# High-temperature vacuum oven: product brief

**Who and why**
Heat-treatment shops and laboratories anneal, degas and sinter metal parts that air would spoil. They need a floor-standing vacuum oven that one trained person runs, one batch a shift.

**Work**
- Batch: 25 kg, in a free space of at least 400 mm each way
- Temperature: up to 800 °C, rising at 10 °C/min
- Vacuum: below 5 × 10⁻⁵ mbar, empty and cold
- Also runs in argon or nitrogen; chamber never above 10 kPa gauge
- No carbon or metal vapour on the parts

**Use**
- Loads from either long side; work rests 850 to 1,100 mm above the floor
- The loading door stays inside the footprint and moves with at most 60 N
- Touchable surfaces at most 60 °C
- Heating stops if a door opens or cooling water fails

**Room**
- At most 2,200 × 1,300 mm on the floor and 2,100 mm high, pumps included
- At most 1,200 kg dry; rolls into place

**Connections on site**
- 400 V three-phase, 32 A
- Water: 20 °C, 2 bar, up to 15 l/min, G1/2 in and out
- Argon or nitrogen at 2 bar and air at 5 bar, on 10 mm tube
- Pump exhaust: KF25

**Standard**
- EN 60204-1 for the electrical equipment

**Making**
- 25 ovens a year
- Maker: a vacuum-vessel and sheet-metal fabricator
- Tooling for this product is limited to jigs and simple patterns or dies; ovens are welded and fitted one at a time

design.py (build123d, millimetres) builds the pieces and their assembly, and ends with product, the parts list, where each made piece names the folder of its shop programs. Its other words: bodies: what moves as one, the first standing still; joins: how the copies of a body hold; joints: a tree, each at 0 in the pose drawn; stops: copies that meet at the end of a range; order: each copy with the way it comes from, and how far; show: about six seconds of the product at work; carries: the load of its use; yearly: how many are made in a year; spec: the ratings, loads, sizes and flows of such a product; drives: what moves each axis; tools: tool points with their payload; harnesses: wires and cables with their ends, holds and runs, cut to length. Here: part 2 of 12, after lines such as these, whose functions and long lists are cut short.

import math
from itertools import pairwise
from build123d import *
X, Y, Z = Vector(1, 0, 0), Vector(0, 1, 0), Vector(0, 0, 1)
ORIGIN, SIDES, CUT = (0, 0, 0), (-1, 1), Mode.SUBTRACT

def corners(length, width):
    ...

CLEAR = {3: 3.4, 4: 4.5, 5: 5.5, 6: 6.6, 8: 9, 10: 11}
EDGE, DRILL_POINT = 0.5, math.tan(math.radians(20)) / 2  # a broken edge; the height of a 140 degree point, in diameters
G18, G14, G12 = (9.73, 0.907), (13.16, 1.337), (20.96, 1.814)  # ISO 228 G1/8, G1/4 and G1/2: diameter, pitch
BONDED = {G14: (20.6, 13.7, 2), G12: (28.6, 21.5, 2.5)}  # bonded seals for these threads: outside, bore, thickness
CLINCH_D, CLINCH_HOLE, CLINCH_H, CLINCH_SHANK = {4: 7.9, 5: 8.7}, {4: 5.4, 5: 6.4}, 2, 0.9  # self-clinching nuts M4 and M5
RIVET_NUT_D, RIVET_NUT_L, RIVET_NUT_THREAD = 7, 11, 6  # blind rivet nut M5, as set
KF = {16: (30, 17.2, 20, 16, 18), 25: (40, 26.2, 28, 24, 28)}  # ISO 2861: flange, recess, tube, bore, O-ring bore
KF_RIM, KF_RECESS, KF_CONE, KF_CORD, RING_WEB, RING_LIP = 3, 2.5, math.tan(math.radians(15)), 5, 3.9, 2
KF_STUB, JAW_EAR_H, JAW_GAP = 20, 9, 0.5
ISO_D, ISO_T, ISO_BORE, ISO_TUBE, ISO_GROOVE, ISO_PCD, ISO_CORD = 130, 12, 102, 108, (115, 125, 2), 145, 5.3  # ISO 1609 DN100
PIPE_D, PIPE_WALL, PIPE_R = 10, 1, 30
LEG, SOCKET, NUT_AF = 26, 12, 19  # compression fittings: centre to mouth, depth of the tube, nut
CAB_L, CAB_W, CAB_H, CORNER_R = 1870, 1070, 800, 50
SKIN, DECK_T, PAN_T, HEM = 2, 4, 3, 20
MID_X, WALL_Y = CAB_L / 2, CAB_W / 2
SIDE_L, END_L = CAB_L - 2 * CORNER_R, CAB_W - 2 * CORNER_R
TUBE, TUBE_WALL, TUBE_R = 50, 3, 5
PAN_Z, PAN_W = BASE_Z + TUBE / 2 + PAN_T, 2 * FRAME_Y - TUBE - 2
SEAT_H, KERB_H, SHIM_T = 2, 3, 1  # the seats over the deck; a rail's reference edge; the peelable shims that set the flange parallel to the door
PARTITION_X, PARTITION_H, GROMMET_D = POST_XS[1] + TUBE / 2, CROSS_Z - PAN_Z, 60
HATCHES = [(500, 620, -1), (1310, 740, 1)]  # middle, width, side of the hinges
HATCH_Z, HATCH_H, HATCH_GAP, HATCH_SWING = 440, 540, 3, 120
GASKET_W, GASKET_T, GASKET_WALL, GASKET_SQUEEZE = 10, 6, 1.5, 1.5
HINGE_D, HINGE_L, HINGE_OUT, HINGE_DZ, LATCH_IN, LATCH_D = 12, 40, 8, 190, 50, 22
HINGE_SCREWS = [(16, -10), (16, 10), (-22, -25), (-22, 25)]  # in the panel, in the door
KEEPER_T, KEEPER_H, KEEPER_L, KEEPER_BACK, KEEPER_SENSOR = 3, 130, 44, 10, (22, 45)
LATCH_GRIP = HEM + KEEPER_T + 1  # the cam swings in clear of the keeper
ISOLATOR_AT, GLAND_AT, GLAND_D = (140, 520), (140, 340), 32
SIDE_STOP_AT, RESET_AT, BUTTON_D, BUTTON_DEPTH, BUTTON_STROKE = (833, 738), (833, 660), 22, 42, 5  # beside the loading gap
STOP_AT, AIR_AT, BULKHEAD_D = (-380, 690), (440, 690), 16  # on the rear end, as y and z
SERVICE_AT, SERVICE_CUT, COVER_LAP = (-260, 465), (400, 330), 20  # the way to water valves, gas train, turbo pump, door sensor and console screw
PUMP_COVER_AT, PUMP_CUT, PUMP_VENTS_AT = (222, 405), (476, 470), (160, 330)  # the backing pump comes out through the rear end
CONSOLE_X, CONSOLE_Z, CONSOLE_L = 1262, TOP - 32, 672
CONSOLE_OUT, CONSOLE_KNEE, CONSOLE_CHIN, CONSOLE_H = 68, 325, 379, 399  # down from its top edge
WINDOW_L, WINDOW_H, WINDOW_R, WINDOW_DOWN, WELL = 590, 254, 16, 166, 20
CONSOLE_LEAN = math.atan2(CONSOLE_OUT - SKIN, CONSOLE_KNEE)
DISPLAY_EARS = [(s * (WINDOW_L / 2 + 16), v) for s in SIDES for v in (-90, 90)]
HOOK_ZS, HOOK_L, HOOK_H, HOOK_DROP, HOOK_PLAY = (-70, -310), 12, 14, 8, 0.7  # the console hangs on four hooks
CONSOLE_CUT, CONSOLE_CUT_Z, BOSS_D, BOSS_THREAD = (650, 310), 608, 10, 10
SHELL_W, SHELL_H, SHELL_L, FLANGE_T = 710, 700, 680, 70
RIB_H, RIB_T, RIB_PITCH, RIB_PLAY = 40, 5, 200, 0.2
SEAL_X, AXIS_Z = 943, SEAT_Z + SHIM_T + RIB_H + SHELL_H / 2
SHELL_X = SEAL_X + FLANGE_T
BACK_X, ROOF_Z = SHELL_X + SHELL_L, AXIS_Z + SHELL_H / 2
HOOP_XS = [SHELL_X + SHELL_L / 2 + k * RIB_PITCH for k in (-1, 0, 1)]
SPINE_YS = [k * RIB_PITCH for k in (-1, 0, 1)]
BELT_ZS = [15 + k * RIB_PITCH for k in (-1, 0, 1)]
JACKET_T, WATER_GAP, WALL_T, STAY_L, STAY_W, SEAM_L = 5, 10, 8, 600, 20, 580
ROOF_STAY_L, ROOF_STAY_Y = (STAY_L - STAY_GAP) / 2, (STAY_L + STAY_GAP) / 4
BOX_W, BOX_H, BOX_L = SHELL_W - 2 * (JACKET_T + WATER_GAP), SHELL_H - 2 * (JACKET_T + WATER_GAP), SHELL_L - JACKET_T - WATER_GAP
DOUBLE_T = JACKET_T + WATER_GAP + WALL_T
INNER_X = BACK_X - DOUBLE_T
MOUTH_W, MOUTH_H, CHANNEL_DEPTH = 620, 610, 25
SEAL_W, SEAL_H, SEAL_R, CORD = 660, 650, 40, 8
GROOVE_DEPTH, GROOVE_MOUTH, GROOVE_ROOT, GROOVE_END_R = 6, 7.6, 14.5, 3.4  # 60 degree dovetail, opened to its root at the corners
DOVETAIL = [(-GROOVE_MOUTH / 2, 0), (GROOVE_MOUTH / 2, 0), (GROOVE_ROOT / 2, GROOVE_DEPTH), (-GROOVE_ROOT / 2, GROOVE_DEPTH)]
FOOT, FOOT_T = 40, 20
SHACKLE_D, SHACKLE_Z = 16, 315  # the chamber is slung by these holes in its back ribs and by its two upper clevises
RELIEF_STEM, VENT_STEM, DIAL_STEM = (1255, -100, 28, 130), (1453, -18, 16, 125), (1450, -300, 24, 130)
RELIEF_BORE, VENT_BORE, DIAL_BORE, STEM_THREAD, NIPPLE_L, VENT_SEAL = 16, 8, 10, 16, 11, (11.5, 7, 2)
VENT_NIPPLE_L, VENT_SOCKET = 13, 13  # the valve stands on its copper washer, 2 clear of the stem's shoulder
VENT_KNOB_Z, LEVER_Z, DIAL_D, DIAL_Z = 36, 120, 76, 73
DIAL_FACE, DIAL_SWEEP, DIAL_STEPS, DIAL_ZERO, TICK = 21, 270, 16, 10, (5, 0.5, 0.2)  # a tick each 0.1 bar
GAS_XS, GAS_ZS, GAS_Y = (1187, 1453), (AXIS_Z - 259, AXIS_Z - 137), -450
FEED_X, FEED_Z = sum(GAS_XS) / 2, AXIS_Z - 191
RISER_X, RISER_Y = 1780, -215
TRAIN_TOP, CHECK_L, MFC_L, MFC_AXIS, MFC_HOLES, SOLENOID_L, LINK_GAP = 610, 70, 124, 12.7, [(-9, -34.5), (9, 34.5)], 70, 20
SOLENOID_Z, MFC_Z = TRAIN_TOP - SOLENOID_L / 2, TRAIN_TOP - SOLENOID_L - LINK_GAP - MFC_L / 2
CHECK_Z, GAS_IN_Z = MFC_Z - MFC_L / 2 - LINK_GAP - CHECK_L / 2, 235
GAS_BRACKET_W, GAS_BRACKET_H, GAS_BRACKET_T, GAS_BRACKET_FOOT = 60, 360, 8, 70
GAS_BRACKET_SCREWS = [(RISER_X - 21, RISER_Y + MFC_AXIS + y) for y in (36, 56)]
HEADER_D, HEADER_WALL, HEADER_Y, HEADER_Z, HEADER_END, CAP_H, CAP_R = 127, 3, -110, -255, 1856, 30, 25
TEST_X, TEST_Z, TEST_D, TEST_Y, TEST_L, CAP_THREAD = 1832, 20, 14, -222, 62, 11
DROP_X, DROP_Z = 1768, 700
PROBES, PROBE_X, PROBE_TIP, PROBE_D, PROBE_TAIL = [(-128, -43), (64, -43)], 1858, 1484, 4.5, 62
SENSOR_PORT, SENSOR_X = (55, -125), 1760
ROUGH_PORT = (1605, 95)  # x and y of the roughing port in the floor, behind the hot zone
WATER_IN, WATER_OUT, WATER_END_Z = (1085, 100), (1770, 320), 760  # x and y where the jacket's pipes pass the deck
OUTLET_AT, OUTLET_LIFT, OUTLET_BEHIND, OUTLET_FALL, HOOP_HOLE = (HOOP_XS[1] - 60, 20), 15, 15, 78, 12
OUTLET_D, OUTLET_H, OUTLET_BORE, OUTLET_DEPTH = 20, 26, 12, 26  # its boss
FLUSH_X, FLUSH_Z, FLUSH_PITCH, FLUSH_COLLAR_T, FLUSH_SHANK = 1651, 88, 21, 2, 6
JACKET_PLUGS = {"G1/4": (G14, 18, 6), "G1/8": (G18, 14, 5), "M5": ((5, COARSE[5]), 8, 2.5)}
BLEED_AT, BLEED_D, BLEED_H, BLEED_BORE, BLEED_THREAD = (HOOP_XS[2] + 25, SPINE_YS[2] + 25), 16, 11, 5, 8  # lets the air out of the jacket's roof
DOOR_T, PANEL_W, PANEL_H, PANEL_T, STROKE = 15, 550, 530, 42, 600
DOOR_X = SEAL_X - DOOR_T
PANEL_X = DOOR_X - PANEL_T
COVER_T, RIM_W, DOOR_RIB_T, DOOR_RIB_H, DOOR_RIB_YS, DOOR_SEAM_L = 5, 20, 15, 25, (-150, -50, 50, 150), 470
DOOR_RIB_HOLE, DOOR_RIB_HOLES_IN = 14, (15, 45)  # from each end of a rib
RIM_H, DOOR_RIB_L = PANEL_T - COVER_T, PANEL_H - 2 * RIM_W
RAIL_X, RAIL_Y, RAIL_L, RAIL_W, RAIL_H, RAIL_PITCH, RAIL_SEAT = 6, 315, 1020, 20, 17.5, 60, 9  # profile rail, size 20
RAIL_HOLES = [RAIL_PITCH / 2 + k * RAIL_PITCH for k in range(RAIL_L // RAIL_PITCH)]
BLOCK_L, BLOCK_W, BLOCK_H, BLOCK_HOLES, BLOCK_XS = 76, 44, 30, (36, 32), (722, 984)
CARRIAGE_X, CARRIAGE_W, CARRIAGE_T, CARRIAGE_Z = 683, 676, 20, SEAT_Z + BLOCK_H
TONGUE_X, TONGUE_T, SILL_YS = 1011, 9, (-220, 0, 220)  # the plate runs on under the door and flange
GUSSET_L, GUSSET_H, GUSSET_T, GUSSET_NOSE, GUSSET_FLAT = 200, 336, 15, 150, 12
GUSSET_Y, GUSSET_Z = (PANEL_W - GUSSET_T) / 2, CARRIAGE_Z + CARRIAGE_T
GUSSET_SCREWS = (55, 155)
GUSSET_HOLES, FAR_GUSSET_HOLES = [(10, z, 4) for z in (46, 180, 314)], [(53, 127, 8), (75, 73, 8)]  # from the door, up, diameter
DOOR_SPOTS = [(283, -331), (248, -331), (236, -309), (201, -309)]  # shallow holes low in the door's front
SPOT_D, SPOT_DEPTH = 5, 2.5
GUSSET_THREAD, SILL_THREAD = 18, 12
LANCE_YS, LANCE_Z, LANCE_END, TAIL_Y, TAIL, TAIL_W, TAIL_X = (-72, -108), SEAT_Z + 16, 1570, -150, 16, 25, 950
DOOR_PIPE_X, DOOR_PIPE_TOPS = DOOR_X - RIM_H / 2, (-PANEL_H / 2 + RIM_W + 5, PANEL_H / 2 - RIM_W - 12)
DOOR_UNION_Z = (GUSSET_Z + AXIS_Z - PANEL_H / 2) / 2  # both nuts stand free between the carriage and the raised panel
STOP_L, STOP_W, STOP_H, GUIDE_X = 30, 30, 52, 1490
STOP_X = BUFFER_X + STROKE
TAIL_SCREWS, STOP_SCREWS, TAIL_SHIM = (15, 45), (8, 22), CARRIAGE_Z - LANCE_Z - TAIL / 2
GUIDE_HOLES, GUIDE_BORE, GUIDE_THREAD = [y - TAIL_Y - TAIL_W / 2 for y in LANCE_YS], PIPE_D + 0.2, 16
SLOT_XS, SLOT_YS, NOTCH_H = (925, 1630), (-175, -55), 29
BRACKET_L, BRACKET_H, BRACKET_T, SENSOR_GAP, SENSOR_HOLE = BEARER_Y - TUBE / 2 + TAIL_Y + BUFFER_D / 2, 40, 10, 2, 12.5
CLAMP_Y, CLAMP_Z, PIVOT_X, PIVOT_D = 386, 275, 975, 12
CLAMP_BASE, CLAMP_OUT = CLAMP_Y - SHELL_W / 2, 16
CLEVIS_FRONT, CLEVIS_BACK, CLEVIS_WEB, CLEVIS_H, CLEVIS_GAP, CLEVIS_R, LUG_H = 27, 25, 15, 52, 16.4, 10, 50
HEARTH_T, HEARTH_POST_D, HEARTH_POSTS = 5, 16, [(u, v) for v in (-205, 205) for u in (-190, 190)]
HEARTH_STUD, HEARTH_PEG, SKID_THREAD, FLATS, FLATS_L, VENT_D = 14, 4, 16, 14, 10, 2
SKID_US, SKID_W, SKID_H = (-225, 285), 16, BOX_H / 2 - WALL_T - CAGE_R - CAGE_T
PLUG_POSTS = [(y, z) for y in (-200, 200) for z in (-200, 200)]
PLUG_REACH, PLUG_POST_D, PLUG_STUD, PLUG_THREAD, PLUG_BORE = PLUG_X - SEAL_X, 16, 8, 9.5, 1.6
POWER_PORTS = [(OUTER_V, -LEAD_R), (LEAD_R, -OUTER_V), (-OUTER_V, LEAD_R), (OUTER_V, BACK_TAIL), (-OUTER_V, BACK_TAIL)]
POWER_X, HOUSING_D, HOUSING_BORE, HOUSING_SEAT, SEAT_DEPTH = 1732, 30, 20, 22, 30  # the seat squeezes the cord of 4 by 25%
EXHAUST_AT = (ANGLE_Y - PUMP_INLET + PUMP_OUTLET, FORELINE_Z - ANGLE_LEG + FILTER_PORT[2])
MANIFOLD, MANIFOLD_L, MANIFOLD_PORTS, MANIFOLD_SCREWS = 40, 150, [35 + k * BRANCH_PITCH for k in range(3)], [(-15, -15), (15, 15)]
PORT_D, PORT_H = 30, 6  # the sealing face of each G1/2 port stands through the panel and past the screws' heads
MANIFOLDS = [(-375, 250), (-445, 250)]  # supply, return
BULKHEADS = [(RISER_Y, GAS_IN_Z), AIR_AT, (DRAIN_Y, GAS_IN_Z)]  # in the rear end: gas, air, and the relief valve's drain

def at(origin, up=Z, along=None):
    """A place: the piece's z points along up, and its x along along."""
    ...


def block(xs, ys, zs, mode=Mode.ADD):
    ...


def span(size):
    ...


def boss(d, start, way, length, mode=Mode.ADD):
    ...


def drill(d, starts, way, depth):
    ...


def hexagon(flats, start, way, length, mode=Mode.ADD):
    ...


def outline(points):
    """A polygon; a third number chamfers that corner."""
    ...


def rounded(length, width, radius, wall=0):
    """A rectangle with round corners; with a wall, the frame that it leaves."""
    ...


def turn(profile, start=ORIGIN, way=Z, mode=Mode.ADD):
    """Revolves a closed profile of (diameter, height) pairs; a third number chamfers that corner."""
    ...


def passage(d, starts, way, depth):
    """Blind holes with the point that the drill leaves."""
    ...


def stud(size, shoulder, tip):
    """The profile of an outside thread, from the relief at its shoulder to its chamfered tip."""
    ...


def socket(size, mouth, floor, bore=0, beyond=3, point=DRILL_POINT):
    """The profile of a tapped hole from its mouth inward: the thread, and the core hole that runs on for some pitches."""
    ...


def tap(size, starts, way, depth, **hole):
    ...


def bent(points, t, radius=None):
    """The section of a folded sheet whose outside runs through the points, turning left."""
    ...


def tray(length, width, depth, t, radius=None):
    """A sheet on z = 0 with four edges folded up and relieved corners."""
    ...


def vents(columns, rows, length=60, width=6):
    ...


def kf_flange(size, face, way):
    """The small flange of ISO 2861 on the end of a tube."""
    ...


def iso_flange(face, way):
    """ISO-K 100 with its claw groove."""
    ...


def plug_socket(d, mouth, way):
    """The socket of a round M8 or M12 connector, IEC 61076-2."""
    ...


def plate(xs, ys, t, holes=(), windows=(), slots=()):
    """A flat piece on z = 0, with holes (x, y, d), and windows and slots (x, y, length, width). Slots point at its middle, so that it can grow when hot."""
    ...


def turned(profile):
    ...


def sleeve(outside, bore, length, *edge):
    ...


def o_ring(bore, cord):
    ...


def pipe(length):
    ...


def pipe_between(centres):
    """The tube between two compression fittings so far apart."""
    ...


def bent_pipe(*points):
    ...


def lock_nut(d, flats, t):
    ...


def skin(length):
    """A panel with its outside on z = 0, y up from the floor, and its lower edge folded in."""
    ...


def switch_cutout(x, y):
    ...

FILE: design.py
def make_far_panel():
    with BuildPart() as piece:
        skin(SIDE_L)
        for x, width, side in HATCHES:
            extrude(Pos(MID_X - x, HATCH_Z) * rounded(width, HATCH_H, 3), -SKIN, mode=CUT)
            drill(CLINCH_HOLE[4], [(MID_X - x - side * (width / 2 + a), HATCH_Z + s * HINGE_DZ + b, 0) for s in SIDES for a, b in HINGE_SCREWS[:2]], -Z, SKIN)
        switch_cutout(MID_X - ISOLATOR_AT[0], ISOLATOR_AT[1])
        drill(BUTTON_D + 0.5, [(MID_X - x, z, 0) for x, z in (SIDE_STOP_AT, RESET_AT)], -Z, SKIN)
        drill(GLAND_D + 0.5, [(MID_X - GLAND_AT[0], GLAND_AT[1], 0)], -Z, SKIN)
    return piece.part


def make_front_panel():
    with BuildPart() as piece:
        skin(END_L)
    return piece.part


COVERS = [(SERVICE_AT, SERVICE_CUT), (PUMP_COVER_AT, PUMP_CUT)]


def cover_screws(cut):
    return corners(*(side + COVER_LAP for side in cut))


COVER_SCREWS = [(y + a, z + b) for (y, z), cut in COVERS for a, b in cover_screws(cut)]


def cover(cut):
    extrude(rounded(*(side + 2 * COVER_LAP for side in cut), COVER_LAP / 2), SKIN)
    drill(CLEAR[5], [(*p, 0) for p in cover_screws(cut)], Z, SKIN)


def make_service_cover():
    with BuildPart() as piece:
        cover(SERVICE_CUT)
    return piece.part


def make_pump_cover():
    middle = Vector(PUMP_COVER_AT)
    with BuildPart() as piece:
        cover(PUMP_CUT)
        extrude(Pos(Vector(PUMP_VENTS_AT) - middle) * vents(4, 12), SKIN, mode=CUT)
        drill(GROMMET_D, [Vector(EXHAUST_AT) - middle], Z, SKIN)
    return piece.part


def make_utility_panel():
    with BuildPart() as piece:
        skin(END_L)
        for middle, cut in COVERS:
            extrude(Pos(*middle) * rounded(*cut, COVER_LAP), -SKIN, mode=CUT)
        drill(CLINCH_HOLE[5], [(*p, 0) for p in COVER_SCREWS], -Z, SKIN)
        switch_cutout(*STOP_AT)
        drill(BULKHEAD_D + 0.5, [(*p, 0) for p in BULKHEADS], -Z, SKIN)
        drill(PORT_D + 1, [(*p, 0) for p in MANIFOLDS], -Z, SKIN)
        drill(CLEAR[5], [(y + a, z + b, 0) for y, z in MANIFOLDS for a, b in MANIFOLD_SCREWS], -Z, SKIN)
    return piece.part


def service_door(width, hinge_side):
    with BuildPart() as piece:
        tray(width - 2 * HATCH_GAP, HATCH_H - 2 * HATCH_GAP, HEM, SKIN)
        extrude(Pos(0, 170) * vents(5, 6), SKIN, mode=CUT)
        drill(LATCH_D + 0.5, [(-hinge_side * (width / 2 - LATCH_IN), 0, 0)], Z, SKIN)
        drill(CLINCH_HOLE[4], [(hinge_side * (width / 2 + a), s * HINGE_DZ + b, 0) for s in SIDES for a, b in HINGE_SCREWS[2:]], Z, SKIN)
    return piece.part


def make_electrical_door():
    return service_door(*HATCHES[0][1:])


def make_pump_door():
    return service_door(*HATCHES[1][1:])


def hatch_gasket(width):
    """Sticks behind the edge of the opening, and is pressed back by the door's folded rim."""
    lap = GASKET_W - HATCH_GAP - GASKET_SQUEEZE
    with BuildPart() as piece:
        for inset, mode in ((0, Mode.ADD), (GASKET_WALL, CUT)):
            frame = rounded(width + 2 * (lap - inset), HATCH_H + 2 * (lap - inset), GASKET_W + SKIN - inset, GASKET_W - 2 * inset)
            extrude(Pos(0, 0, inset) * frame, GASKET_T - 2 * inset, mode=mode)
        drill(2, [(0, HATCH_H / 2, GASKET_T)], -Z, GASKET_WALL)  # vents the hollow
    return piece.part


def make_electrical_door_gasket():
    return hatch_gasket(HATCHES[0][1])


def make_pump_door_gasket():
    return hatch_gasket(HATCHES[1][1])


def make_hinge_pin_leaf():
    """The middle knuckle, screwed to the panel on the side of +x."""
    with BuildPart() as piece:
        boss(HINGE_D, (0, 0, -HINGE_L / 2), Z, HINGE_L)
        block((2, 24), (-HINGE_OUT, 4 - HINGE_OUT), span(HINGE_L))
        boss(6, (0, 0, -HINGE_L), Z, 2 * HINGE_L)
        drill(CLEAR[4], [(x, -HINGE_OUT, z) for x, z in HINGE_SCREWS[:2]], Y, 4)
    return piece.part


def make_hinge_door_leaf():
    with BuildPart() as piece:
        block((-32, -8), (-HINGE_OUT, 4 - HINGE_OUT), span(2 * HINGE_L))
        for s in SIDES:
            boss(HINGE_D, (0, 0, s * HINGE_L / 2), Z * s, HINGE_L / 2)
            block((-10, -2), (1 - HINGE_OUT, 4 - HINGE_OUT), (s * HINGE_L / 2, s * HINGE_L))
        drill(6.1, [(0, 0, -HINGE_L)], Z, 2 * HINGE_L)
        drill(CLEAR[4], [(x, -HINGE_OUT, z) for x, z in HINGE_SCREWS[2:]], Y, 4)
    return piece.part


def make_latch_housing():
    return turned([(12, -5), (26, -5), (28, 0), (LATCH_D, 0), (LATCH_D, LATCH_GRIP), (12, LATCH_GRIP)])


def make_latch_spindle():
    with BuildPart() as piece:
        turn([(0, -7), (16, -7), (16, -5), (11.9, -5), (11.9, LATCH_GRIP), (0, LATCH_GRIP)])
        block(span(8), span(8), (-14, LATCH_GRIP + 3.8))
        drill(5, [(0, 0, LATCH_GRIP + 3.8)], -Z, 12)
    return piece.part


def make_latch_cam():
    with BuildPart() as piece:
        extrude(Pos(13, 0) * rounded(46, 20, 8), 4)
        block(span(8.1), span(8.1), (0, 4), CUT)
    return piece.part


def make_latch_nut():
    return lock_nut(LATCH_D, 27, 5)


def make_keeper():
    """Stops the service door, takes its latch and carries its interlock sensor."""
    with BuildPart() as piece:
        depth = HEM + KEEPER_T
        extrude(Plane.XZ * bent([(KEEPER_BACK, SKIN), (KEEPER_BACK, depth), (KEEPER_BACK - KEEPER_L, depth)], KEEPER_T), KEEPER_H / 2, both=True)
        drill(SENSOR_HOLE, [(-KEEPER_SENSOR[0], KEEPER_SENSOR[1], depth)], -Z, KEEPER_T)
    return piece.part


# ================================================================ console
CONSOLE_LINE = [(-SKIN, 0), (-CONSOLE_OUT, -CONSOLE_KNEE), (-CONSOLE_OUT, -CONSOLE_CHIN), (-SKIN / 3, -CONSOLE_H)]
SLOPE = at((0, -SKIN - WINDOW_DOWN * math.sin(CONSOLE_LEAN), -WINDOW_DOWN * math.cos(CONSOLE_LEAN)), Vector(0, -math.cos(CONSOLE_LEAN), math.sin(CONSOLE_LEAN)))


def make_console_face():
    with BuildPart() as piece:
        extrude(Plane.YZ * bent(CONSOLE_LINE, SKIN), CONSOLE_L / 2 - SKIN, both=True)
        extrude(SLOPE * rounded(WINDOW_L, WINDOW_H, WINDOW_R), 2 * SKIN, both=True, mode=CUT)
    return piece.part


def make_console_cheek():
    with BuildPart() as piece:
        with BuildSketch() as side:
            Polygon((0, 0), *CONSOLE_LINE[:3], (0, -CONSOLE_H), align=None)
            fillet(side.vertices().group_by(Axis.X)[0], 2 * SKIN)
        extrude(amount=SKIN, dir=Z)
        throat = SKIN + HOOK_PLAY
        hook = outline([(0, 0), (throat, 0), (throat, -HOOK_DROP, 2), (HOOK_L, -HOOK_DROP, 2), (HOOK_L, HOOK_H, 2), (0, HOOK_H)])
        for z in HOOK_ZS:
            extrude(Pos(0, z) * hook, SKIN, dir=Z)
    return piece.part


def make_console_post():
    return tapped_post(CONSOLE_OUT - SKIN)


def make_console_well():
    with BuildPart() as piece:
        extrude(rounded(WINDOW_L + 2 * SKIN, WINDOW_H + 2 * SKIN, WINDOW_R + SKIN, SKIN), -WELL)
        block(span(0.5), (0, WINDOW_H), (-WELL, 0), CUT)
    return piece.part


def make_display_boss():
    return turned([(0, 0), (BOSS_D, 0), (BOSS_D, WELL, EDGE), *socket(4, WELL, WELL - BOSS_THREAD)])


def make_touch_panel():
    with BuildPart() as piece:
        extrude(rounded(WINDOW_L + 12, WINDOW_H + 12, 8), -6)
        extrude(rounded(WINDOW_L - 20, WINDOW_H - 20, 8), -42)
        for x, v in DISPLAY_EARS:
            block((0.9 * x, x + math.copysign(7, x)), (v - 10, v + 10), (-3, 0))
        drill(CLEAR[4], [(*p, 0) for p in DISPLAY_EARS], -Z, 3)
    return piece.part


# ================================================================ chamber
# The ports are bored through jacket and wall together after welding, so that the tubes go in with little play
ROOF_PORTS = [(x - SHELL_X, y, d + RIB_PLAY) for x, y, d, _ in (RELIEF_STEM, VENT_STEM, DIAL_STEM)]
GAS_PORTS = [(x - SHELL_X, z - AXIS_Z, PIPE_D + RIB_PLAY) for z in GAS_ZS for x in GAS_XS]
FLOOR_PORT = (ROUGH_PORT[0] - SHELL_X, ROUGH_PORT[1], KF[25][2] + RIB_PLAY)
BACK_PORTS = [(y, z, d + RIB_PLAY) for y, z, d in [
    (HEADER_Y, HEADER_Z, HEADER_D), (*SENSOR_PORT, KF[25][2]), *((*p, KF[16][2]) for p in PROBES), *((*p, HOUSING_D) for p in POWER_PORTS)]]
STAY_SEAMS = [(x - SHELL_X, 0, RIB_T, SEAM_L) for x in HOOP_XS]  # root gaps of butt welds that have the stays as their backing, under the hoops
ROOF_SEAMS = [(x - SHELL_X, s * ROOF_STAY_Y, RIB_T, ROOF_STAY_L - (STAY_L - SEAM_L)) for x in HOOP_XS for s in SIDES]
ROOF_BOSSES = [(x - SHELL_X, y, d + RIB_PLAY) for (x, y), d in ((BLEED_AT, BLEED_D), (OUTLET_AT, OUTLET_D))]
FLUSH_PORTS = [(FLUSH_X - SHELL_X, FLUSH_Z + k * FLUSH_PITCH, size) for k, (size, *_) in enumerate(JACKET_PLUGS.values())]
LINTEL, JAMB = (span(SHELL_W), (MOUTH_H / 2, SHELL_H / 2)), ((MOUTH_W / 2, SHELL_W / 2), span(MOUTH_H))


def whole_flange():
    with BuildPart() as piece:
        block(span(SHELL_W), span(SHELL_H), (0, FLANGE_T))
        block(span(MOUTH_W), span(MOUTH_H), (0, FLANGE_T), CUT)
        # Water channel behind the seal, open to the jacket
        with BuildSketch(Plane.XY.offset(FLANGE_T)):
            RectangleRounded(BOX_W + 2 * WATER_GAP, BOX_H + 2 * WATER_GAP, WATER_GAP)
            Rectangle(BOX_W, BOX_H, mode=CUT)
        extrude(amount=-CHANNEL_DEPTH, mode=CUT)
        # Seal groove
        with BuildSketch() as bends:
            add(rounded(SEAL_W + GROOVE_ROOT, SEAL_H + GROOVE_ROOT, SEAL_R + GROOVE_ROOT / 2, GROOVE_ROOT))
            Rectangle(SEAL_W - 2 * (SEAL_R + GROOVE_ROOT), SHELL_H, mode=CUT)
            Rectangle(SHELL_W, SEAL_H - 2 * (SEAL_R + GROOVE_ROOT), mode=CUT)
            fillet([v for v in bends.vertices() if min(abs(v.X) - SEAL_W / 2, abs(v.Y) - SEAL_H / 2) < -SEAL_R - 1], GROOVE_END_R)
        extrude(amount=GROOVE_DEPTH, mode=CUT)
        dovetail = outline(DOVETAIL)
        for s in SIDES:
            extrude(Pos(s * SEAL_W / 2, 0) * (Plane.XZ * dovetail), SEAL_H / 2 - SEAL_R, both=True, mode=CUT)
            extrude(Pos(0, s * SEAL_H / 2) * (Plane.YZ * dovetail), SEAL_W / 2 - SEAL_R, both=True, mode=CUT)
    return piece.part


def flange_bar(xs, ys):
    """The flange is four flat bars, butt-welded right through and then milled as one."""
    with BuildPart() as piece:
        add(whole_flange())
        block(xs, ys, (0, FLANGE_T), Mode.INTERSECT)  # the four seams
    return piece.part


def make_flange_lintel():
    return flange_bar(*LINTEL)


def make_flange_jamb():
    return flange_bar(*JAMB)


def make_door_seal():
    with BuildPart() as piece:
        with BuildSketch(Plane.XZ):
            with Locations((SEAL_W / 2, 0)):
                Circle(CORD / 2)
        sweep(path=rounded(SEAL_W, SEAL_H, SEAL_R).wire())
    return piece.part


def make_near_wall():
    return plate((0, BOX_L), span(BOX_H), WALL_T, GAS_PORTS)


def make_far_wall():
    return plate((0, BOX_L), span(BOX_H), WALL_T)


def make_roof_wall():
    return plate((0, BOX_L), span(BOX_W - 2 * WALL_T), WALL_T, ROOF_PORTS)


def make_floor_wall():
    return plate((0, BOX_L), span(BOX_W - 2 * WALL_T), WALL_T, [FLOOR_PORT])


def make_back_wall():
    return plate(span(BOX_W - 2 * WALL_T), span(BOX_H - 2 * WALL_T), WALL_T, BACK_PORTS)


def make_stay():
    return plate(span(STAY_W), span(STAY_L), WATER_GAP)


def make_roof_stay():
    return plate(span(STAY_W), span(ROOF_STAY_L), WATER_GAP)


def make_near_jacket():
    return plate((0, SHELL_L), span(SHELL_H), JACKET_T, [*GAS_PORTS, *((x, z, d) for x, z, (d, _) in FLUSH_PORTS)], STAY_SEAMS)


def make_jacket_plug(name):
    (d, _), collar, key = JACKET_PLUGS[name]
    with BuildPart() as piece:
        turn([(0, -FLUSH_SHANK), (d, -FLUSH_SHANK, EDGE), (d, 0), (collar, 0), (collar, FLUSH_COLLAR_T, EDGE), (0, FLUSH_COLLAR_T)])
        hexagon(key, (0, 0, FLUSH_COLLAR_T), -Z, 2 * FLUSH_COLLAR_T, CUT)
    return piece.part


def make_far_jacket():
    return plate((0, SHELL_L), span(SHELL_H), JACKET_T, [], STAY_SEAMS)


def make_roof_jacket():
    return plate((0, SHELL_L), span(SHELL_W - 2 * JACKET_T), JACKET_T, ROOF_PORTS + ROOF_BOSSES, ROOF_SEAMS)


def make_floor_jacket():
    return plate((0, SHELL_L), span(SHELL_W - 2 * JACKET_T), JACKET_T, [FLOOR_PORT, (WATER_IN[0] - SHELL_X, WATER_IN[1], PIPE_D + RIB_PLAY)], STAY_SEAMS)


def make_back_jacket():
    slots = [(y, 0, RIB_T, SEAM_L) for y in SPINE_YS]
    return plate(span(SHELL_W - 2 * JACKET_T), span(SHELL_H - 2 * JACKET_T), JACKET_T, BACK_PORTS, slots)


RIB_SLOT = (RIB_T + RIB_PLAY, RIB_H + RIB_PLAY)  # about the rib's edge, so that it reaches half way in


def hoop_half(mode):
    """A hoop is two angles, which are laid on the shell whatever its tolerance, dressed at their ends and butt-welded."""
    with BuildPart() as piece:
        add(whole_hoop())
        block((-SHELL_W / 2, SHELL_W), (-SHELL_H, SHELL_H / 2), (0, RIB_T), mode)  # the two seams
    return piece.part


def make_hoop():
    return hoop_half(CUT)


def make_lower_hoop():
    return hoop_half(Mode.INTERSECT)


def whole_hoop():
    width, height = SHELL_W + 2 * RIB_H, SHELL_H + 2 * RIB_H
    return plate(span(width), span(height), RIB_T, [(OUTLET_AT[1], SHELL_H / 2 + OUTLET_LIFT, HOOP_HOLE)], [
        (0, 0, SHELL_W, SHELL_H),
        *((y, s * height / 2, *RIB_SLOT) for y in SPINE_YS for s in SIDES),
        *((s * width / 2, z, *RIB_SLOT[::-1]) for z in BELT_ZS for s in SIDES),
        (sum(SLOT_YS) / 2, -height / 2, SLOT_YS[1] - SLOT_YS[0], 2 * NOTCH_H)])


def lengthwise_rib(length):
    return plate((0, length), (0, RIB_H), RIB_T, [], [(x - SHELL_X, 0, *RIB_SLOT) for x in HOOP_XS])


def make_long_rib():
    return lengthwise_rib(SHELL_L + RIB_H)


def make_middle_rib():
    return lengthwise_rib(SHELL_L)


def make_back_upright_rib():
    return plate(span(SHELL_H), (0, RIB_H), RIB_T, [(SHACKLE_Z, RIB_H / 2, SHACKLE_D)], [(z, RIB_H, *RIB_SLOT) for z in BELT_ZS])


def make_back_cross_rib():
    return plate(span(SHELL_W), (0, RIB_H), RIB_T, [], [(y, 0, *RIB_SLOT) for y in SPINE_YS[::2]])


def make_chamber_foot():
    return plate(span(FOOT), span(FOOT), FOOT_T, [(0, 0, 10)])


SKID_HOLES = [(u, 0, 0) for u, _ in HEARTH_POSTS[:2]]
SKID_VENTS = [(u, -SKID_W / 2, -SKID_THREAD - VENT_D) for u, *_ in SKID_HOLES]  # let the air out of the blind holes


def make_skid():
    with BuildPart() as piece:
        block(SKID_US, span(SKID_W), (-SKID_H, 0))
        tap(8, SKID_HOLES, -Z, SKID_THREAD)
        drill(VENT_D, SKID_VENTS, Y, SKID_W / 2)
    return piece.part


def socket_stem(d, height, size, bore):
    return turned([(bore, -DOUBLE_T), (d, -DOUBLE_T), (d, height, EDGE), *socket(size, height, height - STEM_THREAD, bore)])


def make_relief_stem():
    return socket_stem(*RELIEF_STEM[2:], G12, RELIEF_BORE)


def make_dial_stem():
    return socket_stem(*DIAL_STEM[2:], G14, DIAL_BORE)


VENT_NIPPLE, TEST_NIPPLE = stud(G14, VENT_STEM[3], VENT_STEM[3] + VENT_NIPPLE_L), stud(G14, -NIPPLE_L, 0)


def make_vent_stem():
    d, height = VENT_STEM[2:]
    return turned([(VENT_BORE, -DOUBLE_T), (d, -DOUBLE_T), (d, height), *VENT_NIPPLE, (VENT_BORE, height + VENT_NIPPLE_L)])


def make_bonded_seal(size):
    return sleeve(*BONDED[size])


def make_vent_seal():
    return sleeve(*VENT_SEAL)


def kf_stub(size):
    """A flange with a short neck, which is butt-welded to its tube."""
    with BuildPart() as piece:
        boss(KF[size][2], ORIGIN, -Z, KF_STUB)
        drill(KF[size][3], [ORIGIN], -Z, KF_STUB)
        kf_flange(size, ORIGIN, Z)
    return piece.part


def make_probe_stub():
    return kf_stub(16)


def make_probe_tube():
    return sleeve(*KF[16][2:4], PROBE_X - KF_STUB - INNER_X)


def make_sensor_stub():
    return kf_stub(25)


def make_sensor_tube():
    return sleeve(*KF[25][2:4], SENSOR_X - KF_STUB - INNER_X)


def make_roughing_stub():
    return kf_stub(25)


def make_roughing_tube():
    return sleeve(*KF[25][2:4], AXIS_Z - SHELL_H / 2 + DOUBLE_T - DROP_Z - KF_STUB)


def make_gas_stub():
    return pipe(-GAS_Y - (LEG - SOCKET) - SHELL_W / 2 + DOUBLE_T)


HEADER_L, DROP_L = HEADER_END - INNER_X, AXIS_Z + HEADER_Z - DROP_Z - ISO_T
DROP_PORT, TEST_PORT = (DROP_X - INNER_X, 0, 0), (TEST_X - INNER_X, 0, TEST_Z)


def make_pump_header():
    with BuildPart() as piece:
        boss(HEADER_D, ORIGIN, X, HEADER_L)
        drill(HEADER_D - 2 * HEADER_WALL, [ORIGIN], X, HEADER_L)
        drill(ISO_BORE, [DROP_PORT], -Z, HEADER_D)
        drill(TEST_D + RIB_PLAY, [TEST_PORT], -Y, HEADER_D)
    return piece.part


def make_header_cap():
    with BuildPart() as piece:
        revolve(Plane.XZ * bent([(HEADER_D / 2, 0), (HEADER_D / 2, CAP_H), (0, CAP_H)], HEADER_WALL, CAP_R - HEADER_WALL), Axis.Z)
    return piece.part


def make_drop_tube():
    with BuildPart() as piece:
        boss(ISO_TUBE, ORIGIN, Z, DROP_L)
        drill(ISO_BORE, [ORIGIN], Z, DROP_L)
        drill(HEADER_D, [(-ISO_TUBE, 0, DROP_L)], X, 2 * ISO_TUBE)  # saddle
    return piece.part


def make_pump_flange():
    with BuildPart() as piece:
        iso_flange(ORIGIN, Z)
    return piece.part


def make_test_stub():
    return turned([(VENT_BORE, -TEST_L), (TEST_D, -TEST_L), (TEST_D, -NIPPLE_L), *TEST_NIPPLE, (VENT_BORE, 0)])


def make_test_cap():
    """Its floor presses a copper washer on the stub's end."""
    with BuildPart() as piece:
        hexagon(17, (0, 0, -CAP_THREAD), Z, CAP_THREAD + 4)
        drill(G14[0], [ORIGIN], -Z, CAP_THREAD)
    return piece.part


def make_water_inlet():
    return pipe(AXIS_Z - SHELL_H / 2 + JACKET_T - WATER_END_Z)


OUTLET_RUN, OUTLET_DROP = X * (BACK_X + OUTLET_BEHIND - OUTLET_AT[0]), Vector(WATER_OUT) - Vector(OUTLET_AT)
WATER_OUTLET_LINE = [X * OUTLET_BORE / 2, OUTLET_RUN, OUTLET_RUN - Z * OUTLET_FALL, OUTLET_DROP - Z * OUTLET_FALL, OUTLET_DROP + Z * (WATER_END_Z - ROOF_Z - OUTLET_LIFT)]


def outlet_boss_blank():
    with BuildPart() as piece:
        turn([(0, -JACKET_T), (OUTLET_D, -JACKET_T), (OUTLET_D, OUTLET_H, EDGE), (0, OUTLET_H)])
        passage(OUTLET_BORE, [(0, 0, -JACKET_T)], Z, OUTLET_DEPTH)
    return piece.part


def make_outlet_boss():
    """Its foot is flush with the jacket's underside, so that the air leaves with the water."""
    with BuildPart() as piece:
        add(outlet_boss_blank())
        drill(PIPE_D + RIB_PLAY, [(0, 0, OUTLET_LIFT)], X, OUTLET_D)
    return piece.part


def make_bleed_boss():
    return turned([(BLEED_BORE, -JACKET_T), (BLEED_D, -JACKET_T), (BLEED_D, BLEED_H, EDGE), *socket(G18, BLEED_H, BLEED_H - BLEED_THREAD, BLEED_BORE)])


def make_bleed_valve():
    with BuildPart() as piece:
        boss(G18[0], ORIGIN, -Z, 6)
        hexagon(13, ORIGIN, Z, 5)
        block(span(5), span(5), (0, 10))
    return piece.part


def make_water_outlet():
    return bent_pipe(*WATER_OUTLET_LINE)

# ================================================================ valves and gauges on the chamber
def make_relief_valve():
    with BuildPart() as piece:
        turn([(0, -14), (G12[0], -14), (G12[0], 0), (26, 0), (26, 16), (29, 24), (29, 80), (24, 84), (24, 94), (17, 98), (17, 110), (22, 112), (22, 130),
            (14, 135), (0, 135)])
        hexagon(30, (0, 0, 16), Z, 10)
        drill(12, [(0, 0, -14)], Z, 50)
        drill(8, [(0, 0, 46)], Y, 15)
        block(span(8.2), (-12, 7), (LEVER_Z - 7, LEVER_Z + 11), CUT)
        boss(4, (-5, 0, LEVER_Z), X, 10)
    return piece.part


def make_relief_lever():
    with BuildPart() as piece:
        extrude(Plane.YZ * outline([(4, 4), (-30, 4), (-36, 6), (-54, 2), (-54, -4), (-36, -2), (-30, -4), (4, -4)]), 4, both=True)
        drill(4.1, [(-4, 0, 0)], X, 8)
    return piece.part


def make_vent_valve():
    with BuildPart() as piece:
        hexagon(27, ORIGIN, Z, 52)
        turn([(0, 52), (24, 52), (22, 64), (16, 70), (0, 70)])
        boss(20, (0, 0, VENT_KNOB_Z), X, 44)
        hexagon(22, (26, 0, VENT_KNOB_Z), X, 12)
        drill(G14[0], [ORIGIN], Z, VENT_SOCKET)
        drill(5, [ORIGIN], Z, 70)
        drill(8, [(-5, 0, VENT_KNOB_Z)], X, 49)
    return piece.part


def make_vent_knob():
    with BuildPart() as piece:
        turn([(0, -5), (8, -5), (8, 46), (24, 46), (36, 54), (36, 70), (32, 73), (0, 73)])
        with Locations((0, 0, 62)), PolarLocations(20, 8):
            Cylinder(4, 26, mode=CUT)
    return piece.part


def make_dial_gauge():
    with BuildPart() as piece:
        turn([(0, -12), (G14[0], -12), (G14[0], 0), (16, 0), (16, DIAL_Z - 30), (0, DIAL_Z - 30)])
        hexagon(22, ORIGIN, Z, 24)
        turn([(0, -15), (DIAL_D - 4, -15), (DIAL_D, -13), (DIAL_D, 22), (DIAL_D - 2, 23), (DIAL_D - 6, 23), (DIAL_D - 6, DIAL_FACE), (0, DIAL_FACE)], (0, 0, DIAL_Z), -Y)
        with Locations(at((0, -DIAL_FACE, DIAL_Z), -Y, Z)):
            with PolarLocations(DIAL_D / 2 - 8, DIAL_STEPS + 1, -DIAL_SWEEP / 2, DIAL_SWEEP, endpoint=True):
                Box(*TICK, mode=CUT)
            with PolarLocations(DIAL_D / 8, 1, DIAL_SWEEP * (0.5 - DIAL_ZERO / DIAL_STEPS)):
                Box(DIAL_D / 2 - 4, 1, 0.6)  # pointer
        drill(4, [(0, 0, -12)], Z, 30)
    return piece.part


def make_thermocouple():
    with BuildPart() as piece:
        boss(KF[16][2], ORIGIN, Z, 12)
        kf_flange(16, ORIGIN, -Z)
        boss(11, (0, 0, 12), Z, PROBE_TAIL - 12)
        boss(PROBE_D, (0, 0, KF_RECESS), -Z, PROBE_X + RING_WEB + KF_RECESS - PROBE_TIP)
    return piece.part


def make_vacuum_sensor():
    with BuildPart() as piece:
        turn([(0, 0), (KF[25][2], 0), (KF[25][2], 24), (58, 24), (58, 100), (0, 100)])
        drill(KF[25][3], [ORIGIN], Z, 40)
        plug_socket(8, (0, 0, 100), Z)
        kf_flange(25, ORIGIN, -Z)
    return piece.part


def centring_ring(bore, lip, web):
    high = RING_WEB / 2 + RING_LIP
    return turned([(bore, -high), (lip, -high), (lip, -RING_WEB / 2), (web, -RING_WEB / 2), (web, RING_WEB / 2), (lip, RING_WEB / 2), (lip, high), (bore, high)])


def make_kf_ring(size):
    return centring_ring(KF[size][3] - 1, KF[size][1] - 0.2, KF[size][4])


def make_kf_seal(size):
    return o_ring(KF[size][4], KF_CORD)


def jaw_ear(size):
    return KF[size][0] / 2 + 10


def make_kf_jaw(size):
    """Half of a clamping ring: one ear is drilled and the other tapped."""
    outside, _, tube, _, _ = KF[size]
    bore, root, rim, half = tube + 3, outside + 4, outside + 11, RING_WEB / 2 + KF_RIM
    wide, narrow, ear = half + (outside - bore) / 2 * KF_CONE, half - 2 * KF_CONE, jaw_ear(size)
    with BuildPart() as piece:
        turn([(bore, -8), (rim, -8), (rim, 8), (bore, 8), (bore, wide), (root, narrow), (root, -narrow), (bore, -wide)])
        for s in SIDES:
            block((s * (root / 2 + 0.5), s * (ear + 6)), (0, JAW_EAR_H), span(12))
        block(span(3 * rim), (-rim, JAW_GAP), span(20), CUT)
        drill(CLEAR[5], [(ear, 0, 0)], Y, JAW_EAR_H)
        drill(5, [(-ear, 0, 0)], Y, JAW_EAR_H)
    return piece.part


# ================================================================ gas line
def fitting(*ways):
    """A compression fitting with a nut on each leg."""
    with BuildPart() as piece:
        Box(15, 15, 15)
        for way in ways:
            boss(14, ORIGIN, way, LEG)
            hexagon(NUT_AF, way * (LEG - 13), way, 12)
        for way in ways:
            drill(PIPE_D, [way * LEG], -way, SOCKET)
            drill(PIPE_D - 2 * PIPE_WALL, [way * LEG], -way, LEG + 3)
    return piece.part


def make_elbow():
    return fitting(X, Z)


def make_tee():
    return fitting(X, -X, Z)


def make_union():
    return fitting(Z, -Z)


def make_gas_branch():
    return pipe_between(FEED_X - GAS_XS[0])


def make_upper_gas_link():
    return pipe_between(GAS_ZS[1] - FEED_Z)


def make_lower_gas_link():
    return pipe_between(FEED_Z - GAS_ZS[0])


def make_gas_feed():
    return pipe_between(RISER_X - FEED_X)


GAS_RISER_LINE = [(0, GAS_Y + LEG - SOCKET - RISER_Y, 0), ORIGIN, (0, 0, TRAIN_TOP - SOCKET - FEED_Z)]
GAS_INLET_LINE = [(0, 0, CHECK_Z - CHECK_L / 2 + SOCKET - GAS_IN_Z), ORIGIN, (CAB_L - LEG + SOCKET - RISER_X, 0, 0)]


def make_gas_riser():
    return bent_pipe(*GAS_RISER_LINE)


def make_gas_nipple():
    return pipe(LINK_GAP + 2 * SOCKET)


def make_gas_inlet():
    return bent_pipe(*GAS_INLET_LINE)


def tube_ports(length):
    for s in SIDES:
        drill(PIPE_D, [(0, 0, s * length / 2)], Z * -s, SOCKET)
    drill(6, [(0, 0, length / 2)], -Z, length)


def make_check_valve():
    with BuildPart() as piece:
        hexagon(NUT_AF, (0, 0, -CHECK_L / 2), Z, CHECK_L)
        boss(24, (0, 0, -16), Z, 32)
        tube_ports(CHECK_L)
    return piece.part


def make_flow_controller():
    with BuildPart() as piece:
        hexagon(NUT_AF, (0, 0, -MFC_L / 2), Z, MFC_L)
        block(span(28), (-105, MFC_AXIS), span(80))
        plug_socket(12, (-14, -80, 20), -X)
        tube_ports(MFC_L)
        drill(4, [(x, MFC_AXIS, z) for x, z in MFC_HOLES], -Y, 7)
    return piece.part


def make_gas_valve():
    with BuildPart() as piece:
        hexagon(NUT_AF, (0, 0, -SOLENOID_L / 2), Z, SOLENOID_L)
        block(span(26), (-18, 12), span(36))
        boss(32, (0, -18, 0), -Y, 42)
        plug_socket(8, (0, -60, 0), -Y)
        tube_ports(SOLENOID_L)
    return piece.part


GAS_BRACKET_HOLES = {
    4: [(x, 0, MFC_Z + z - PAN_Z) for x, z in MFC_HOLES], 5: [(x - RISER_X, y - RISER_Y - MFC_AXIS, 0) for x, y in GAS_BRACKET_SCREWS]}


def gas_bracket_blank():
    with BuildPart() as piece:
        section = bent([(0, GAS_BRACKET_H), (0, 0), (GAS_BRACKET_FOOT, 0)], GAS_BRACKET_T, 1.5 * GAS_BRACKET_T)
        extrude(Plane.YZ * section, GAS_BRACKET_W / 2, both=True)
    return piece.part


def make_gas_bracket():
    with BuildPart() as piece:
        add(gas_bracket_blank())
        drill(CLEAR[4], GAS_BRACKET_HOLES[4], Y, GAS_BRACKET_T)
        drill(CLEAR[5], GAS_BRACKET_HOLES[5], Z, GAS_BRACKET_T)
    return piece.part


def make_bulkhead():
    with BuildPart() as piece:
        boss(BULKHEAD_D, (0, 0, -LEG), Z, 2 * LEG)
        hexagon(22, ORIGIN, Z, 6)
        hexagon(NUT_AF, (0, 0, LEG - 13), Z, 12)
        tube_ports(2 * LEG)
    return piece.part


def make_bulkhead_nut():
    return lock_nut(BULKHEAD_D, 22, 5)


def make_clinch_nut(size):
    body, shank = CLINCH_D[size], CLINCH_HOLE[size]
    return turned([(size, -CLINCH_SHANK), (shank, -CLINCH_SHANK), (shank, 0), (body, 0), (body, CLINCH_H), (size, CLINCH_H)])


def make_rivet_nut():
    d, start = RIVET_NUT_D, RIVET_NUT_L - RIVET_NUT_THREAD
    return turned([(6, 0), (d, 0), (d, TUBE_WALL), (d + 2, TUBE_WALL), (d + 2, TUBE_WALL + 1), (d, TUBE_WALL + 1), (d, RIVET_NUT_L), (5, RIVET_NUT_L), (5, start), (6, start)])


# ================================================================ door and carriage
SILL_HOLES = [(y, -SHELL_H / 2, -DOOR_T / 2) for y in SILL_YS]


def make_door_plate():
    with BuildPart() as piece:
        block(span(SHELL_W), span(SHELL_H), (-DOOR_T, 0))
        tap(6, [(*p, 0) for p in PLUG_POSTS], -Z, PLUG_THREAD, beyond=1.5)
        drill(SPOT_D, [(*p, -DOOR_T) for p in DOOR_SPOTS], Z, SPOT_DEPTH)
        tap(6, SILL_HOLES, Y, SILL_THREAD)
    return piece.part


def make_door_cover():
    return plate(span(PANEL_W), span(PANEL_H), COVER_T)


def make_door_side_bar():
    return plate(span(RIM_W), span(DOOR_RIB_L), RIM_H)


def make_door_top_bar():
    return plate(span(RIM_H), span(PANEL_W), RIM_W)


def make_door_bottom_bar():
    return plate(span(RIM_H), span(PANEL_W), RIM_W, [(0, y, PIPE_D + RIB_PLAY) for y in LANCE_YS])


DOOR_RIB_HOLES = [(DOOR_RIB_T / 2, y, DOOR_RIB_H / 2) for inset in DOOR_RIB_HOLES_IN for y in span(DOOR_RIB_L - 2 * inset)]


def make_door_rib():
    """Welded to the door plate along both sides, from the top bar to the bottom bar; the water passes through two holes at each end."""
    with BuildPart() as piece:
        block(span(DOOR_RIB_T), span(DOOR_RIB_L), (0, DOOR_RIB_H))
        drill(DOOR_RIB_HOLE, DOOR_RIB_HOLES, -X, DOOR_RIB_T)
    return piece.part


def make_door_jacket():
    """Lies on the ribs, inside the bars. Its slots are the root gaps of butt welds that have the ribs as their backing."""
    seams = [(y, 0, RIB_T, DOOR_SEAM_L) for y in DOOR_RIB_YS]
    return plate(span(PANEL_W - 2 * RIM_W - RIB_PLAY), span(DOOR_RIB_L - RIB_PLAY), JACKET_T, [], seams)


def door_pipe(top):
    return pipe(AXIS_Z + top - DOOR_UNION_Z - LEG + SOCKET)


def make_door_inlet():
    return door_pipe(DOOR_PIPE_TOPS[0])


def make_door_outlet():
    return door_pipe(DOOR_PIPE_TOPS[1])


def gusset_blank(foot=0):
    with BuildPart() as piece:
        side = [(0, foot), (0, GUSSET_H), (-GUSSET_FLAT, GUSSET_H), (-GUSSET_L, GUSSET_NOSE), (-GUSSET_L, foot)]
        extrude(Plane.XZ * outline(side), GUSSET_T / 2, both=True)
    return piece.part


def gusset(holes):
    """Welded to the door over a side bar. Its foot is then milled square to the seal face, and screwed to the carriage."""
    with BuildPart() as piece:
        add(gusset_blank())
        tap(8, [(-x, 0, 0) for x in GUSSET_SCREWS], Z, GUSSET_THREAD)
        for x, z, d in holes:
            drill(d, [(-x, -GUSSET_T / 2, z)], Y, GUSSET_T)
    return piece.part


def make_near_gusset():
    return gusset(GUSSET_HOLES)


def make_far_gusset():
    return gusset(GUSSET_HOLES + FAR_GUSSET_HOLES)


BLOCK_SCREWS = [(x + a, s * RAIL_Y + b) for s in SIDES for x in BLOCK_XS for a, b in corners(*BLOCK_HOLES)]
BLOCK_SEAT, BLOCK_SINK, GUSSET_SEAT, GUSSET_SINK, LANCE_HOLE, SILL_T = 3.5, 10, 9, 15, 24, SHIM_T + RIB_H - BLOCK_H
GUSSET_FEET = [(PANEL_X - x, s * GUSSET_Y) for s in SIDES for x in GUSSET_SCREWS]


def make_carriage_plate():
    """Its origin lies under the front face of the door."""
    with BuildPart() as piece:
        front, back = CARRIAGE_X - DOOR_X, TONGUE_X - DOOR_X
        steps = [(front, 0), (back, 0), (back, TONGUE_T), (DOOR_T - 1, TONGUE_T), (DOOR_T - 1, SILL_T), (0, SILL_T), (0, CARRIAGE_T), (front, CARRIAGE_T)]
        extrude(Plane.XZ * outline(steps), CARRIAGE_W / 2, both=True)
        drill(CLEAR[5], [(x - DOOR_X, y, 0) for x, y in BLOCK_SCREWS], Z, CARRIAGE_T)
        drill(BLOCK_SINK, [(x - DOOR_X, y, BLOCK_SEAT) for x, y in BLOCK_SCREWS], Z, CARRIAGE_T)
        drill(CLEAR[8], [(x - DOOR_X, y, 0) for x, y in GUSSET_FEET], Z, CARRIAGE_T)
        drill(GUSSET_SINK, [(x - DOOR_X, y, 0) for x, y in GUSSET_FEET], Z, GUSSET_SEAT)
        drill(CLEAR[6], [(DOOR_T / 2, y, 0) for y in SILL_YS], Z, SILL_T)
        drill(6, [(TAIL_X + x - DOOR_X, TAIL_Y, 0) for x in TAIL_SCREWS], Z, TONGUE_T)
        drill(LANCE_HOLE, [(DOOR_PIPE_X - DOOR_X, y, 0) for y in LANCE_YS], Z, CARRIAGE_T)
    return piece.part


def rail_section(play):
    half = [(RAIL_W / 2 + play, 0), (RAIL_W / 2 + play, 5), (RAIL_W / 2 - 3 + play, 8), (RAIL_W / 2 - 3 + play, 10), (RAIL_W / 2 + play, 13),
            (RAIL_W / 2 + play, RAIL_H - 2), (RAIL_W / 2 - 2 + play, RAIL_H + play)]
    return Plane.YZ * outline(half + [(-y, z) for y, z in half[::-1]])


def make_guide_rail():
    with BuildPart() as piece:
        extrude(rail_section(0), RAIL_L, dir=X)
        drill(6, [(x, 0, 0) for x in RAIL_HOLES], Z, RAIL_H)
        drill(9.5, [(x, 0, RAIL_SEAT) for x in RAIL_HOLES], Z, RAIL_H)
    return piece.part


def make_ball_block():
    with BuildPart() as piece:
        block(span(BLOCK_L - 25), span(BLOCK_W), (4.6, BLOCK_H))
        block(span(BLOCK_L), span(BLOCK_W - 1), (4.6, BLOCK_H - 1))  # end caps with wipers
        turn([(0, 0), (7, 0), (7, 3), (4, 3), (4, 5), (6, 6), (4, 8), (0, 8)], (BLOCK_L / 2, 0, BLOCK_H - 6), X)  # grease nipple
        extrude(rail_section(0.04), BLOCK_L, both=True, mode=CUT)
        drill(5, [(*p, BLOCK_H) for p in corners(*BLOCK_HOLES)], -Z, 8)
    return piece.part


LANCE_LINE = [(0, 0, DOOR_UNION_Z - LANCE_Z - LEG + SOCKET), ORIGIN, (LANCE_END - DOOR_PIPE_X - LEG + SOCKET, 0, 0)]


def make_water_lance():
    return bent_pipe(*LANCE_LINE)


def make_tail_bar():
    with BuildPart() as piece:
        block((0, STOP_X + STOP_L - TAIL_X), span(TAIL_W), span(TAIL))
        drill(CLEAR[6], [(x, 0, TAIL / 2) for x in TAIL_SCREWS], -Z, TAIL)
        drill(6, [(STOP_X + x - TAIL_X, 0, TAIL / 2) for x in STOP_SCREWS], -Z, TAIL)
        drill(CLEAR[6], [(GUIDE_X - TAIL_X, TAIL_W / 2, 0)], -Y, TAIL_W)
    return piece.part


def make_tail_shim():
    return plate((0, sum(TAIL_SCREWS)), span(TAIL_W), TAIL_SHIM, [(x, 0, CLEAR[6]) for x in TAIL_SCREWS])


def make_lance_guide():
    with BuildPart() as piece:
        block(span(TAIL), (0, max(GUIDE_HOLES) + PIPE_D), span(TAIL))
        drill(GUIDE_BORE, [(-TAIL / 2, y, 0) for y in GUIDE_HOLES], X, TAIL)
        tap(6, [ORIGIN], Y, GUIDE_THREAD)
    return piece.part


def make_stop_block():
    return plate((0, STOP_L), span(STOP_W), STOP_H, [(x, 0, CLEAR[6]) for x in STOP_SCREWS])


# ================================================================ door clamps: x toward the back, y outward from the chamber
def make_clevis():
    with BuildPart() as piece:
        block((-CLEVIS_FRONT, CLEVIS_BACK), (-CLAMP_BASE, CLAMP_OUT), span(CLEVIS_H))
        outer = piece.edges().filter_by(Axis.Z).group_by(Axis.Y)[-1].sort_by(Axis.X)
        fillet(outer[0], 2 * CLEVIS_R)
        fillet(piece.edges().filter_by(Axis.Z).group_by(Axis.Y)[-1].sort_by(Axis.X)[-1], CLEVIS_R)
        block((-CLEVIS_FRONT, CLEVIS_WEB), (-CLAMP_BASE, CLAMP_OUT), span(CLEVIS_GAP), CUT)
        with Locations((0, 0, CLEVIS_H / 2)):
            CounterSinkHole(PIVOT_D / 2, PIVOT_D / 2 + EDGE, counter_sink_angle=90)
    return piece.part


CLIP_Z, CLIP_T, CLIP_SLOT, CLIP_GROOVE = -CLEVIS_H - 0.2, 1.1, 1.15, 9  # DIN 6799
PIN_HEAD, PIN_END = (17, 3), -CLEVIS_H - 4.5


def make_pivot_pin():
    d, under = PIVOT_D - 0.05, CLIP_Z - CLIP_SLOT
    return turned([(0, PIN_HEAD[1]), (*PIN_HEAD, 1), (PIN_HEAD[0], 0), (d, 0), (d, CLIP_Z), (CLIP_GROOVE, CLIP_Z), (CLIP_GROOVE, under), (d, under), (d, PIN_END, 1),
        (0, PIN_END)])
